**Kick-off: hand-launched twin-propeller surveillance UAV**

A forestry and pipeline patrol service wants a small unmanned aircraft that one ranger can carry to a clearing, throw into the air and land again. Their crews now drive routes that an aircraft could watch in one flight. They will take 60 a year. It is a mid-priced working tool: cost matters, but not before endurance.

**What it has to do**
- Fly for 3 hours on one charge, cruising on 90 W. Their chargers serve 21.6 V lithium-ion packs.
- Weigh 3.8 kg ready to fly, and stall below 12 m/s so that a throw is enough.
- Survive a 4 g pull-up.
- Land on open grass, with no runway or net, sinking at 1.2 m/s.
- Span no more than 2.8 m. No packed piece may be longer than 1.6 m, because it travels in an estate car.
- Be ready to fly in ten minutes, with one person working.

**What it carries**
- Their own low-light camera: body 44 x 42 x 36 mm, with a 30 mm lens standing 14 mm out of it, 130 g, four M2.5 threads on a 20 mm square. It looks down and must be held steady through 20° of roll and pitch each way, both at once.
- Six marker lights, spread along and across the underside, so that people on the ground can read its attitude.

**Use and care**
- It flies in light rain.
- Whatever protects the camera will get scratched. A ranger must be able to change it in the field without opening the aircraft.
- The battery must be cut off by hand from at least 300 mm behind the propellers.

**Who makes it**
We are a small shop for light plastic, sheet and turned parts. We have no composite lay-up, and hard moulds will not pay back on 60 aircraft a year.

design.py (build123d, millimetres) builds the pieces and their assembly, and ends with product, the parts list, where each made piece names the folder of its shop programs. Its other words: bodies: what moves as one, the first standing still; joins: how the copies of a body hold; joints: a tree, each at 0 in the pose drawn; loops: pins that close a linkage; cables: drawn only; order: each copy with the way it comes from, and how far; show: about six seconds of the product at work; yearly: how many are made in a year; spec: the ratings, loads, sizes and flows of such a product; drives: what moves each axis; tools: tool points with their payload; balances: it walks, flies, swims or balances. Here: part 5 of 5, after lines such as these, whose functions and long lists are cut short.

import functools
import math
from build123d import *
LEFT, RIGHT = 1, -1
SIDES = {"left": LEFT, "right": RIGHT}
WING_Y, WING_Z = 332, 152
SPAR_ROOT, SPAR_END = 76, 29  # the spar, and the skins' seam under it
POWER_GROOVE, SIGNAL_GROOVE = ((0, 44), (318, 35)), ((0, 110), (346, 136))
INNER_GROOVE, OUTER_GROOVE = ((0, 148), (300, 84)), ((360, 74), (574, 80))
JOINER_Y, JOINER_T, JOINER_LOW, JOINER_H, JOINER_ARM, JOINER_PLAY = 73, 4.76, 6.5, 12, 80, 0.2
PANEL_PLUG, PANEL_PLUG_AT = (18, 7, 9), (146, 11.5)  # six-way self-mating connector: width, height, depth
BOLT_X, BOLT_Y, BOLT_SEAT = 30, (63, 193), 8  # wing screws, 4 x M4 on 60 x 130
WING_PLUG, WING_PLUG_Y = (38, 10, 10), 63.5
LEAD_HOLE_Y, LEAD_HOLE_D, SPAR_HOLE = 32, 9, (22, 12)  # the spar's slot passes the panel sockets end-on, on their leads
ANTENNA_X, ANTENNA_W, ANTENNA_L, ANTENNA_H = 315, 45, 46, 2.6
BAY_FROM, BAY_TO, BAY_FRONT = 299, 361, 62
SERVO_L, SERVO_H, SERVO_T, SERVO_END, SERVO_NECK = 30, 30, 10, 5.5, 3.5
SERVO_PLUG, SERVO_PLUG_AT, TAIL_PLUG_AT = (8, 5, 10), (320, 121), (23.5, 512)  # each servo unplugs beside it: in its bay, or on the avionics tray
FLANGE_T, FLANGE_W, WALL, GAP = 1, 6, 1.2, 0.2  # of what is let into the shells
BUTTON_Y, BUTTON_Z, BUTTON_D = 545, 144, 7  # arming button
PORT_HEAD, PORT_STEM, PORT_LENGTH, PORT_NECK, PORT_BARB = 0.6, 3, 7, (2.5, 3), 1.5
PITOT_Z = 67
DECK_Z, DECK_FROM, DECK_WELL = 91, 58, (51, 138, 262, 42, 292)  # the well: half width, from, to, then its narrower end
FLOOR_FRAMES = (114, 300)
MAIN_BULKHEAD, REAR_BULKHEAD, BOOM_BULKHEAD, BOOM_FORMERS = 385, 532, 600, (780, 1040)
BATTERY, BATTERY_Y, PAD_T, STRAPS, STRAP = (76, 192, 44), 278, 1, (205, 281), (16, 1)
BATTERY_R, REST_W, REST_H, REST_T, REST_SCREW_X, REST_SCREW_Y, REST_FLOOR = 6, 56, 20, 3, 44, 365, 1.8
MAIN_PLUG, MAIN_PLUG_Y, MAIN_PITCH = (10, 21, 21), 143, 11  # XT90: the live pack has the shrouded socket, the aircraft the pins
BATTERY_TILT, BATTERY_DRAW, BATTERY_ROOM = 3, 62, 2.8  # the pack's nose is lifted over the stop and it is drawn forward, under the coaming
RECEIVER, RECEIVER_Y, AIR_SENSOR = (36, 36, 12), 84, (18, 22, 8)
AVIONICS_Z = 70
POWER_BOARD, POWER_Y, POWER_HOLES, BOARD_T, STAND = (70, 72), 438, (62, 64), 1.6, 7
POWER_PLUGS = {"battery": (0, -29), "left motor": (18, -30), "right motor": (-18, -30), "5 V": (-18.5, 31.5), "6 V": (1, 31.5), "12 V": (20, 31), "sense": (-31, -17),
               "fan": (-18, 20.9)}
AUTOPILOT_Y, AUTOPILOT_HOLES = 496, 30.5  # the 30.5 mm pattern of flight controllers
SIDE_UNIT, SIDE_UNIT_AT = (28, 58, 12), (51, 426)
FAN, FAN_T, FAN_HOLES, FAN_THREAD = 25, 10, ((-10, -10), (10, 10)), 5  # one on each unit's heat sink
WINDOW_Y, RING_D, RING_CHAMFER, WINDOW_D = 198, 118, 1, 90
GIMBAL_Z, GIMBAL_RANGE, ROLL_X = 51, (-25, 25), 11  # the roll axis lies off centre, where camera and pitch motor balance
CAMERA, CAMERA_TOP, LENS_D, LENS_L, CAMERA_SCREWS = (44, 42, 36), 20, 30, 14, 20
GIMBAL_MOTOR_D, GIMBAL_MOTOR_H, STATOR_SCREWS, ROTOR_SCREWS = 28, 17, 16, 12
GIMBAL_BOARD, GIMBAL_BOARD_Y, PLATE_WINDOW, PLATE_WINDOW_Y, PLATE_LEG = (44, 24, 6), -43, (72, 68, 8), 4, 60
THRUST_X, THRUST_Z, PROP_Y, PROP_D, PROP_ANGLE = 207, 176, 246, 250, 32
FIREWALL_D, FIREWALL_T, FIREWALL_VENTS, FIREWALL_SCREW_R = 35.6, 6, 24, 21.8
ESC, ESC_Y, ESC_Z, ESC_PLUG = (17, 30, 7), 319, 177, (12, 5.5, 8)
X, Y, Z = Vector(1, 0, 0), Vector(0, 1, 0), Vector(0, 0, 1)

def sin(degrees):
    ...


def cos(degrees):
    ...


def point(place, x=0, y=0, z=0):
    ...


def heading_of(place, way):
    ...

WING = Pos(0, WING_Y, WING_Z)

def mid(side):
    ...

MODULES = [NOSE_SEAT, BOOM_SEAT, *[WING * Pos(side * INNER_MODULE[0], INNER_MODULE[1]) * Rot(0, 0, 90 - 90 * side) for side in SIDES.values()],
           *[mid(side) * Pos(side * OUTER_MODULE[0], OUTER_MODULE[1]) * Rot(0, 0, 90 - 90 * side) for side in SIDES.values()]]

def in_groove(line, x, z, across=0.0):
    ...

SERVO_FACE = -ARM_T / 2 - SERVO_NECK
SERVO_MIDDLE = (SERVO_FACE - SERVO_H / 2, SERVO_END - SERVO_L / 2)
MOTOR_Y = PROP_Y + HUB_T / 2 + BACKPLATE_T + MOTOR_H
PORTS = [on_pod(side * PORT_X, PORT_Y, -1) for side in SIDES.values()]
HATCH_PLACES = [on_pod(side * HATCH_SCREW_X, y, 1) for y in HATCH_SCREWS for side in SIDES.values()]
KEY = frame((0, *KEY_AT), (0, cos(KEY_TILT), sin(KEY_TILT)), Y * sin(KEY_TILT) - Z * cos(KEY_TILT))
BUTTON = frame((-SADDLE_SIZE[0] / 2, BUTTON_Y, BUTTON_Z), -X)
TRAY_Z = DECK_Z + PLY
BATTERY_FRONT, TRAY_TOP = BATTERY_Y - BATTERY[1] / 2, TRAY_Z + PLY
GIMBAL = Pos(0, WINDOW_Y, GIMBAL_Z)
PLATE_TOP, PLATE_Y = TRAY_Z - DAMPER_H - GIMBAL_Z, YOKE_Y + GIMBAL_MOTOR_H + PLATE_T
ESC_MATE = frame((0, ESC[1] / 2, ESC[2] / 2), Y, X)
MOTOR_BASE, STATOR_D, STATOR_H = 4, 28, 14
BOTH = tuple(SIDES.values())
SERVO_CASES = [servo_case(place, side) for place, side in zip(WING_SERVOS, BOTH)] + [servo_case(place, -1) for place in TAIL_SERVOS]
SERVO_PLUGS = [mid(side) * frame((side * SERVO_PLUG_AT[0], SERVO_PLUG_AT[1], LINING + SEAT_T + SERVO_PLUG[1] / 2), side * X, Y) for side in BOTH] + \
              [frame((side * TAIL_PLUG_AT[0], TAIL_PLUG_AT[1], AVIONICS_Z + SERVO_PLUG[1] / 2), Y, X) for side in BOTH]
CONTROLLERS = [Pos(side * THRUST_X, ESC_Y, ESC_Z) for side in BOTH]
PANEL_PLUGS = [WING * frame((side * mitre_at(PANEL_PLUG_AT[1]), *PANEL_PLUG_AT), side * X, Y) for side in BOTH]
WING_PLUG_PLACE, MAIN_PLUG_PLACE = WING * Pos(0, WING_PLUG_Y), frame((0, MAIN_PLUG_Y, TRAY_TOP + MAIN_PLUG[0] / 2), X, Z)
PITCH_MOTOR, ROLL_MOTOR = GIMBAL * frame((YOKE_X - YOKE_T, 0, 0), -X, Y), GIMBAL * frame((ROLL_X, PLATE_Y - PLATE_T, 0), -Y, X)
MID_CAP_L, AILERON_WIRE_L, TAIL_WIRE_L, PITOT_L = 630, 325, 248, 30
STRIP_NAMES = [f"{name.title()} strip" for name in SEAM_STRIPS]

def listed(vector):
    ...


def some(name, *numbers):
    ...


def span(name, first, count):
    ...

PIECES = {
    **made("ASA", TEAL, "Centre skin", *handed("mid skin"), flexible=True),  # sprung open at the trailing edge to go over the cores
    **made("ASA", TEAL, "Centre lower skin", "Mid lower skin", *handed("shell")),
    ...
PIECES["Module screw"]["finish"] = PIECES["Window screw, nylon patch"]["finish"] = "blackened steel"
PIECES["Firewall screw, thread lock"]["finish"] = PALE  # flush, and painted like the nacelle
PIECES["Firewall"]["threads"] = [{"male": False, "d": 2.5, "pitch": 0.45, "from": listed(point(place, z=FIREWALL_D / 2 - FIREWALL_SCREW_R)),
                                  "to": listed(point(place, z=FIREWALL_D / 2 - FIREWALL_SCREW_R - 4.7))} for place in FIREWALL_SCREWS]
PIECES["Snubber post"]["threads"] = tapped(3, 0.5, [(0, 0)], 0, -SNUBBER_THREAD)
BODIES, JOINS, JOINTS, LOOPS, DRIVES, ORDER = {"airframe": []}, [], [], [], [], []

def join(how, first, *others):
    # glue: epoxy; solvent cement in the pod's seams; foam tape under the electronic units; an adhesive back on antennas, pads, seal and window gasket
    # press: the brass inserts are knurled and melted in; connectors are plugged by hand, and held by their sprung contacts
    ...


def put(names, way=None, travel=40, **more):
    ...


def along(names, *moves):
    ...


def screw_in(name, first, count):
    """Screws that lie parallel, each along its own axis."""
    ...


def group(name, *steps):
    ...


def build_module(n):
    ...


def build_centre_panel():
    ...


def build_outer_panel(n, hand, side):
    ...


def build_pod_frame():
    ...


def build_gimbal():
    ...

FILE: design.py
def build_aircraft():
    join("glue", "Left shell-1", "Right shell-1", "Static port-1")
    join("glue", "Right shell-1", "Static port-2")
    join("glue", "Nose cap-1", "Pitot tube-1")
    join("glue", "Window collar-1", "Window gasket-1")
    join("glue", "Coaming-1", "Hatch seal-1")
    join("press", "Coaming-1", *span("Coaming insert", 1, 4))
    join("press", "Hatch-1", *span("Hatch insert", 1, 4))
    join("glue", "Battery stop-1", "Battery plug-1")
    join("press", "Battery socket-1", "Battery plug-1")
    join("glue", "Key seat-1", "Key socket-1")
    join("press", "Key socket-1", "Main key-1")
    for strap in some("Battery strap", 1, 2):
        join("tie", strap, "Battery-1")  # drawn tight and shut by hook and loop
    nose = group("nose", put("Nose cap-1"), put("Pitot tube-1", -Y))
    coaming, hatch = (group(name.lower(), put(f"{name}-1"), *[put(f"{name} insert-{n}", heading_of(place, Z)) for n, place in enumerate(HATCH_PLACES, 1)])
                      for name in ("Coaming", "Hatch"))
    key_seat = group("key seat", put("Key seat-1"), put("Key socket-1", heading_of(KEY, Z)))
    stop = group("battery stop", put("Battery stop-1"), put("Battery plug-1", -Z))
    window = group("window", put("Window ring-1"), put("Window pane-1", Z))
    tilt = {"at": [0, BATTERY_FRONT + BATTERY[1], TRAY_Z + REST_H], "axis": listed(-X), "angle": BATTERY_TILT}
    # The static ports are bonded in, and get their hoses, while the shells are open
    right_shell = group("right shell", put("Right shell-1"), put("Static port-2", heading_of(PORTS[1], Z)))
    steps = [put("Left shell-1"), put("Static port-1", heading_of(PORTS[0], Z)), put([f"{name}-1" for name in STRIP_NAMES], -X), put(build_pod_frame(), -X, 280),
             put([nose, coaming, key_seat, "Nose seat-1"], -X, 180), put(right_shell, -X, 120), put("Tail cap-1", Y), screw_in("Cap screw", 1, 1),
             put("Window gasket-1", -Z), put(window, -Z), *[screw_in("Window screw, nylon patch", k, 1) for k in range(1, 5)], *build_module(1), *build_module(2),
             put(build_gimbal(), Z, 160), screw_in("Tray screw, thread lock", 1, 4), put(stop, Z, 80), screw_in("Stop screw, nylon patch", 1, 2),
             put("Battery-1", turn=tilt, path=[listed(BATTERY_DRAW * Vector(0, -cos(BATTERY_TILT), sin(BATTERY_TILT))), listed(80 * Z)]),
             along("Battery socket-1", -15 * X, 80 * Z), put("Hatch seal-1", Z), put(hatch, Z), *[screw_in("Thumb screw", k, 1) for k in range(1, 5)],
             put(build_centre_panel(), Z, 60), screw_in("Wing screw", 1, 4), *build_module(3), *build_module(4)]
    for n, (hand, side) in enumerate(SIDES.items(), 1):
        steps += [put(build_outer_panel(n, hand, side), side * X, JOINER_ARM + 10), screw_in("Tongue screw", n, 1), *build_module(n + 4),
                  *[put(name, -Y) for name in (f"Backplate-{n}", f"{hand.title()} propeller-1", f"Propeller washer-{n}", f"Propeller nut-{n}", f"Spinner-{n}")],
                  screw_in("Spinner screw, thread lock", 2 * n - 1, 2)]
    ORDER.extend([*steps, put("Main key-1", heading_of(KEY, Z))])


def cable(d, colour, *way):
    """way: points, each on the airframe unless the name of another body stands before it."""
    body, points = "airframe", []
    for item in way:
        if isinstance(item, str):
            body = item
        else:
            points.append((body, Vector(item)))
    ahead = [b - a for (_, a), (_, b) in zip(points, points[1:])]
    ways = [a + b for a, b in zip([ahead[0], *ahead], [*ahead, ahead[-1]])]
    return {"d": d, "finish": f"{colour} rubber", "through": [[on, listed(at), listed(way.normalized())] for (on, at), way in zip(points, ways)]}


def servo_lead(across, *way):
    """Ground, 6 V and signal, side by side."""
    return [cable(1.1, colour, *[Vector(at) + across * (1.1 * k) for at in way]) for k, colour in ((-1, "brown"), (0, "red"), (1, "orange"))]


def board_plug(name, dx=0.0):
    x, y = POWER_PLUGS[name]
    return Vector(x + dx, POWER_Y + y, AVIONICS_Z + STAND + BOARD_T + {"battery": 16, "left motor": 11, "right motor": 11, "sense": 4}.get(name, 7))


def autopilot(x, y):
    return Vector(x, AUTOPILOT_Y + y, AVIONICS_Z + STAND + 7)


def module_plug(n):
    return [point(MODULES[n - 1], x, 0, z) for x, z in ((-16, 3.1), (-9, 2.1), (-1.5, 0.6))]


def wing_socket(x):
    return [(x, WING_Y + WING_PLUG_Y, WING_Z - GAP - WING_PLUG[2] - drop) for drop in (12, 0)]


def jumper(d, colour, start, end, rise=22):
    """An arch between two sockets that open upward."""
    start, end = Vector(start), Vector(end)
    return cable(d, colour, start, start + (end - start) * 0.12 + 0.7 * rise * Z, (start + end) / 2 + rise * Z, end + (start - end) * 0.12 + 0.7 * rise * Z, end)


def pod_cables():
    def forward(x, z):
        return [(x + 34, 440, 101), (x + 29, 413, 98), (x + 14, MAIN_BULKHEAD + 15, 89), (x + 8, MAIN_BULKHEAD, z + 11),
                (x, FLOOR_FRAMES[1], z), (x - 6, WINDOW_Y, z), (x + 14, FLOOR_FRAMES[0], z)]

    def gimbal_feed(side):
        return [(side * 46, MAIN_BULKHEAD, 79), (side * 52, FLOOR_FRAMES[1], 74), (side * 58, 250, 79), (side * 58, 184, 84), (side * 55, 168, 85), (side * 45, 162.3, 85),
                (side * 34, 160, 85), GIMBAL.position + board + (side * 22, 0, 0)]

    def over_plate(side, dx=0):
        return [GIMBAL.position + board + (side * 16, 12, 0), (side * (32 + dx), 176, 85), (side * (38 + dx), 192, 85), (side * (38 + dx), 215, 85), (side * (30 + dx), 244, 85),
                (side * (26 + dx), 256, 84)]

    def to_key(a):
        """Through the saddle's rear web and the boom's bulkhead to a pole of the main key's socket."""
        return [(4 * a, REAR_BULKHEAD, WING_Z - 14), (4 * a, 570, 134), (4 * a, BOOM_BULKHEAD, 131),
                *[point(KEY, 0, -a * MAIN_PITCH / 2, -MAIN_PLUG[2] - back) for back in (12, 0)]]

    board, top = Vector(0, GIMBAL_BOARD_Y, PLATE_TOP + 3), AVIONICS_Z + SIDE_UNIT[2]
    side_x, side_y = SIDE_UNIT_AT
    leads = [cable(4, "red", *to_key(-1)[::-1], (0, 505, 131), (11, 450, 128), (12, 424, 119), (6, 411, 108), board_plug("battery", 3.6))]
    onward = {"red": [(31, 420, 120), (22, 470, 134), (9, 512, 138), *to_key(1)], "black": [(18, 404, 115), (2, 406, 113), board_plug("battery", -3.6)]}
    for a, colour in ((1, "red"), (-1, "black")):
        y, z = MAIN_PLUG_Y + a * MAIN_PITCH / 2, MAIN_PLUG_PLACE.position.Z
        leads += [cable(4, colour, (-18 - 3 * a, BATTERY_FRONT, 128), (-22 - 3 * a, 169, 126), (-37, y + 14, 119), (-52, y + 5, 111), (-38, y, z + 1), (-MAIN_PLUG[2], y, z)),
                  cable(4, colour, (MAIN_PLUG[2], y, z), (38, y, z + 1), (60 + 2.2 * a, 168, 106), (76 + 2.2 * a, 236, 104), (56 + 2.2 * a, 320, 106), (49 + 2.2 * a, 368, 109),
                        (37 + 3 * a, MAIN_BULKHEAD + 8, 109 + a), *onward[colour])]
        leads += [cable(2.6, colour, board_plug(f"{hand} motor", 2.5 * a), board_plug(f"{hand} motor", 2.5 * a) + 14 * Z, *wing_socket(side * 14 + 2.5 * a))
                  for hand, side in SIDES.items()]
    for side in BOTH:
        servo, plug = point(SERVO_CASES[2 + (side < 0)], SERVO_FACE - 4, SERVO_END - SERVO_L), SERVO_PLUGS[2 + (side < 0)]
        leads += [cable(1.4, "black", (side_x + 4 * side, side_y - 20, top), (side_x - 6 + 4 * side, side_y - 21, 106), (18, 402, 121), *wing_socket(6 * side)),
                  cable(2, "red", board_plug("6 V", 2 * side), (3 * side, 467, 104), (4 * side, 440, 115), (3 * side, 410, 118), *wing_socket(3 * side)),
                  cable(2, "red", board_plug("6 V", 6 * side), (9 * side, 471, 97), (19 * side, 478, 94), (23 * side, 484, 80), (24 * side, 492, 73), point(plug, z=-SERVO_PLUG[2])),
                  cable(1.1, "orange", autopilot(7 * side, 14), (10 * side, 509, 92), (19 * side, 504, 91), (21 * side, 499, 81), (21 * side, 498.5, 75),
                        point(plug, -2.5 * side, 0, -SERVO_PLUG[2])),
                  *servo_lead(X, point(plug, z=SERVO_PLUG[2]), (23 * side, 527, 76), (18 * side, 526, 90), (10 * side, 526, 101), (8 * side, REAR_BULKHEAD, 104), servo)]
    fan = [Vector(side_x + 9, side_y + FAN / 2 + aft, top + rise) for aft, rise in ((0, 5), (5, 4.5), (9, 0))]
    return leads + [
        cable(1.4, "red", *[(-at.X, at.Y, at.Z) for at in fan]),
        cable(1.4, "red", fan[0], (58, 448, 91), (42, 460, 97), (0, 461, 99), (-15, 459, 96), board_plug("fan")),
        jumper(2.6, "red", board_plug("5 V", 2), autopilot(-8, -8)),
        jumper(2.6, "red", board_plug("5 V", -2), (-side_x, side_y + 18, top)), jumper(2.6, "red", board_plug("12 V", 2), (side_x, side_y + 18, top)),
        jumper(2, "grey", board_plug("sense"), autopilot(-9, 2), 28), jumper(2, "grey", autopilot(-9, 7), (-side_x - 4, side_y + 25, top), 26),
        jumper(2.6, "blue", (8 - side_x, side_y + 25, top), (side_x - 8, side_y + 25, top), 32),
        cable(3.5, "grey", autopilot(8, -12), (7, 476, 104), (3, 440, 120), (0, 410, 121), *wing_socket(0)),
        cable(2, "grey", autopilot(0, 14), (0, 516, 100), (0, REAR_BULKHEAD + 4, 108), (-3, BUTTON_Y, 121), (-13, BUTTON_Y, 139), point(BUTTON, z=-14)),
        cable(2, "grey", autopilot(9, 8), (13, 516, 92), (12, REAR_BULKHEAD, 77), (0, BOOM_BULKHEAD, 71), (0, BOOM_FORMERS[0], 80.5), (0, 818, 84.1), *module_plug(2)),
        cable(2, "grey", autopilot(-10, -2), (-24, 484, 100), *forward(-66, 64), (-24, 104, 60), point(MODULES[0], -23, 0, 11), *module_plug(1)),
        cable(2, "grey", autopilot(-10, -4), (-22, 480, 100), *forward(-63, 67), (-30, 94, 78), (-AIR_SENSOR[0] / 2, RECEIVER_Y, DECK_Z - 4)),
        cable(2.4, "grey", autopilot(-10, 0), (-26, 488, 100), *forward(-69, 70), (-44, 97, 86), (-33, 88, 98), (-RECEIVER[0] / 2, RECEIVER_Y, TRAY_Z + 6)),
        cable(3.5, "clear", (0, PITOT_L, PITOT_Z), (0, 46, 71), (0, 60, 84), (0, RECEIVER_Y - AIR_SENSOR[1] / 2, DECK_Z - 4)),
        cable(3.5, "clear", point(PORTS[0], z=-PORT_LENGTH), (24, 440, 52), (32, MAIN_BULKHEAD, 48), (58, FLOOR_FRAMES[1], 48), (70, WINDOW_Y, 56),
              (48, FLOOR_FRAMES[0], 62), (26, 92, 79), (AIR_SENSOR[0] / 2, RECEIVER_Y, DECK_Z - 4)),
        cable(3.5, "clear", point(PORTS[1], z=-PORT_LENGTH), (-28, 470, 55), (-37, AUTOPILOT_Y - 3, 68), (-31, AUTOPILOT_Y, 79), (-17, AUTOPILOT_Y, 81)),
        cable(2.6, "red", board_plug("12 V", -2), (24, 456, 104), (36, 420, 100), (42, 400, 88), *gimbal_feed(LEFT)),
        cable(2.6, "blue", (-side_x + 4, side_y - SIDE_UNIT[1] / 2, 77), *gimbal_feed(RIGHT)),
        cable(2, "black", *over_plate(RIGHT), (-22, 259, 72), (-15, 253, GIMBAL_Z + 5), point(ROLL_MOTOR, -GIMBAL_MOTOR_D / 2, 0, 2)),
        cable(2, "black", *over_plate(LEFT), (18, 267, 78), (11, 272, GIMBAL_Z + 11), point(ROLL_MOTOR, 0, 1, -5), "camera roll", point(ROLL_MOTOR, 0, 1, GIMBAL_MOTOR_H + 1),
              (ROLL_X + 8, 230, GIMBAL_Z + 0.5), (33, 227, GIMBAL_Z - 5), (39, 217, GIMBAL_Z - 12), point(PITCH_MOTOR * Rot(0, 0, 45), GIMBAL_MOTOR_D / 2, 0, 2)),
        cable(1.6, "blue", *over_plate(LEFT, 2.4), (20, 269, 78), (11, 274, GIMBAL_Z + 9), point(ROLL_MOTOR, 0, -1, -9), point(ROLL_MOTOR, 0, -1, 0), "camera roll",
              point(ROLL_MOTOR, 0, -1, GIMBAL_MOTOR_H + 1), (ROLL_X + 8, 230, GIMBAL_Z - 1), (31, 227, GIMBAL_Z - 8), (41, 216, GIMBAL_Z - 16),
              (52, 205, GIMBAL_Z - 14), (54, 199, GIMBAL_Z - 4), point(PITCH_MOTOR, z=-3), "camera pitch", point(PITCH_MOTOR, z=GIMBAL_MOTOR_H), point(GIMBAL, CAMERA[0] / 2))]


def wing_cables(n, side):
    def centre(*rows):
        return [point(WING, side * x, y, z) for x, y, z in rows]

    def outer(*rows):
        return [point(mid(side), side * u, y, z) for u, y, z in rows]

    def laid(line, stations, z, across=0.0):
        return [in_groove(line, x, z, across) for x in stations]

    def behind_the_spar(x, across):
        return centre((x, 62, plug), (x, 66, 15.5), (x, SPAR_ROOT, 16.6), (x + 6, 97 + across, 14), *laid(SIGNAL_GROOVE, (BOLT_X, 70, 200, 335), 9, across))

    plug = GAP + WING_PLUG[2]
    leads = [cable(d, colour, *centre((14 + 2.5 * a, WING_PLUG_Y, plug), (14 + 2.5 * a, 60, 16), (19 + 2 * a, 50 + a, 15), *laid(POWER_GROOVE, (36, 70, THRUST_X - 20), 8, 2.2 * a),
                                      (THRUST_X - 4, LEAD_HOLE_Y + 4 + 2.2 * a, 11), (THRUST_X + 2.2 * a, LEAD_HOLE_Y, 21), (THRUST_X + 2.2 * a, LEAD_HOLE_Y - 1, 28),
                                      (THRUST_X + 2.5 * a, 22, 32)), point(CONTROLLERS[n - 1] * ESC_MATE, 3.5 * side * a, 0, ESC_PLUG[2]))
             for a, d, colour in ((1, 2.6, "red"), (-1, 2.6, "black"), (0, 1.4, "white"))]
    vent = THRUST_Z + FIREWALL_VENTS / 2
    phases = [(ESC_Y - ESC[1] / 2, ESC_Z + 3.5), (297, 183), (MOTOR_Y + FIREWALL_T + 2, vent - 0.6), (MOTOR_Y, vent), (MOTOR_Y - MOTOR_BASE - 0.7, vent)]
    leads += [cable(2, "black", *[(side * THRUST_X + 1.2 * sin(a), y, z - 1.2 * cos(a)) for y, z in phases]) for a in (0, 120, 240)]
    socket = point(PANEL_PLUGS[n - 1], z=-1 - PANEL_PLUG[2])
    return leads + [
        cable(1.4, "black", *centre((6, WING_PLUG_Y, plug), (8, 58, 15), (16, 47, 10), *laid(POWER_GROOVE, (36, 70, THRUST_X, ANTENNA_X - 16), 3.5),
                                    (ANTENNA_X - 3, LEAD_HOLE_Y + 2, 10), (ANTENNA_X, LEAD_HOLE_Y, 22.2), (ANTENNA_X, 26.5, 21.9))),
        *servo_lead(Z, *behind_the_spar(1, 2.6), *centre((370, 144, 11)), socket + 2 * Y), cable(2, "grey", *behind_the_spar(3.4, 0), *centre((370, 140, 11)), socket - 2 * Y),
        cable(2, "grey", *behind_the_spar(6, -2.6), *centre((349, 132, 7)), *module_plug(n + 2)),
        *servo_lead(Z, point(PANEL_PLUGS[n - 1], z=1 + PANEL_PLUG[2]), *outer(*laid(INNER_GROOVE, (30, 150, BAY_FROM - 4), 8.8, 1.5), (301.5, 90, 7), (302, 106, 4.5), (304, 118, 4.2)),
                    point(SERVO_PLUGS[n - 1], z=-SERVO_PLUG[2])),
        *servo_lead(Z, point(SERVO_CASES[n - 1], SERVO_FACE - SERVO_H, SERVO_MIDDLE[1], 1.5 * side),
                    *outer((303.5, 94, 10), (305, 108, 11), (316, 113, 11), (331, 112, 8), (336, 117, 5)), point(SERVO_PLUGS[n - 1], z=SERVO_PLUG[2])),
        cable(2, "grey", point(PANEL_PLUGS[n - 1], -3, 0, 1 + PANEL_PLUG[2]), *outer(*laid(INNER_GROOVE, (30, 150, BAY_FROM - 4), 11.6, -1), (312, 79, 14.5), (340, 75, 14.5),
              *laid(OUTER_GROOVE, (BAY_TO + 2, 400, 560), 10), (577, 80.5, 5.5)), *module_plug(n + 4))]


build_aircraft()

product = {
    "name": "Twin-propeller surveillance UAV",
    "yearly": 60,
    "pieces": PIECES,
    "bodies": BODIES,
    "joins": JOINS,
    "joints": JOINTS,
    "loops": LOOPS,
    "drives": DRIVES,
    "tools": [{"on": "Camera-1", "at": [0, WINDOW_Y, GIMBAL_Z + CAMERA_TOP - CAMERA[2] - LENS_L + 2], "payload_kg": 0}],
    "balances": True,
    # Rails, all from the 21.6 V pack (fused at 40 A) through its plug, the main key and the power board's shunt:
    #   21.6 V, 2 x 16 A peak   two motor controllers, through the wing connector; three phase leads on to each motor, which is braked electrically
    #   12 V, 3 A               data radio; gimbal controller, which drives both gimbal motors, reads their encoders and feeds the camera through the hollow shafts
    #   6 V, 5 A                four servo branches, each behind an electronic fuse of 1.1 A and on a pair of its own from the power board: to the tail servos' sockets,
    #                           and through the wing and panel connectors to the aileron servos'. Only their signals come from the flight controller; each has its own potentiometer
    #   5 V, 3 A                the radio's fan, from an outlet of its own; companion computer with its fan; flight controller, and from it satellite receiver,
    #                           airspeed sensor and arming button
    #   5 V, limited to 1.5 A   the six marker modules, behind a switch that a short can't pull the 5 V rail down through; handed on at the flight controller's sockets
    # The arming button and the ground station stop both motors through the flight controller. The main key lies in the pack's red lead: it goes in last, when hatch
    # and wing are fast, and pulling it from behind the wing cuts everything.
    # Grey, blue and thin red cables hold several cores each, and the clear ones are air hoses; most of their plugs aren't drawn
    "cables": [*pod_cables(), *wing_cables(1, LEFT), *wing_cables(2, RIGHT)],
    "order": ORDER,
    "show": [
        {"move": {"left propeller": 720, "right propeller": 720, "left ruddervator": 20, "right ruddervator": 20, "camera pitch": -25}, "seconds": 1.2, "steady": True},
        {"light": True, "move": {"left propeller": 1440, "right propeller": 1440, "left aileron": 20, "right aileron": -12, "right ruddervator": -20, "camera roll": 25},
         "seconds": 1.2, "steady": True},
        {"move": {"left propeller": 2520, "right propeller": 2520, "left aileron": -12, "right aileron": 20, "left ruddervator": -20, "right ruddervator": 20,
                  "camera roll": -25, "camera pitch": 25}, "seconds": 1.8, "steady": True},
        {"move": {"left propeller": 3600, "right propeller": 3600, "left aileron": 0, "right aileron": 0, "left ruddervator": 0, "right ruddervator": 0,
                  "camera roll": 0, "camera pitch": 0}, "seconds": 1.8, "steady": True}],
    "spec": {"grams": 3800, "volts": 21.6, "watts": 90, "run_hours": 3},
}
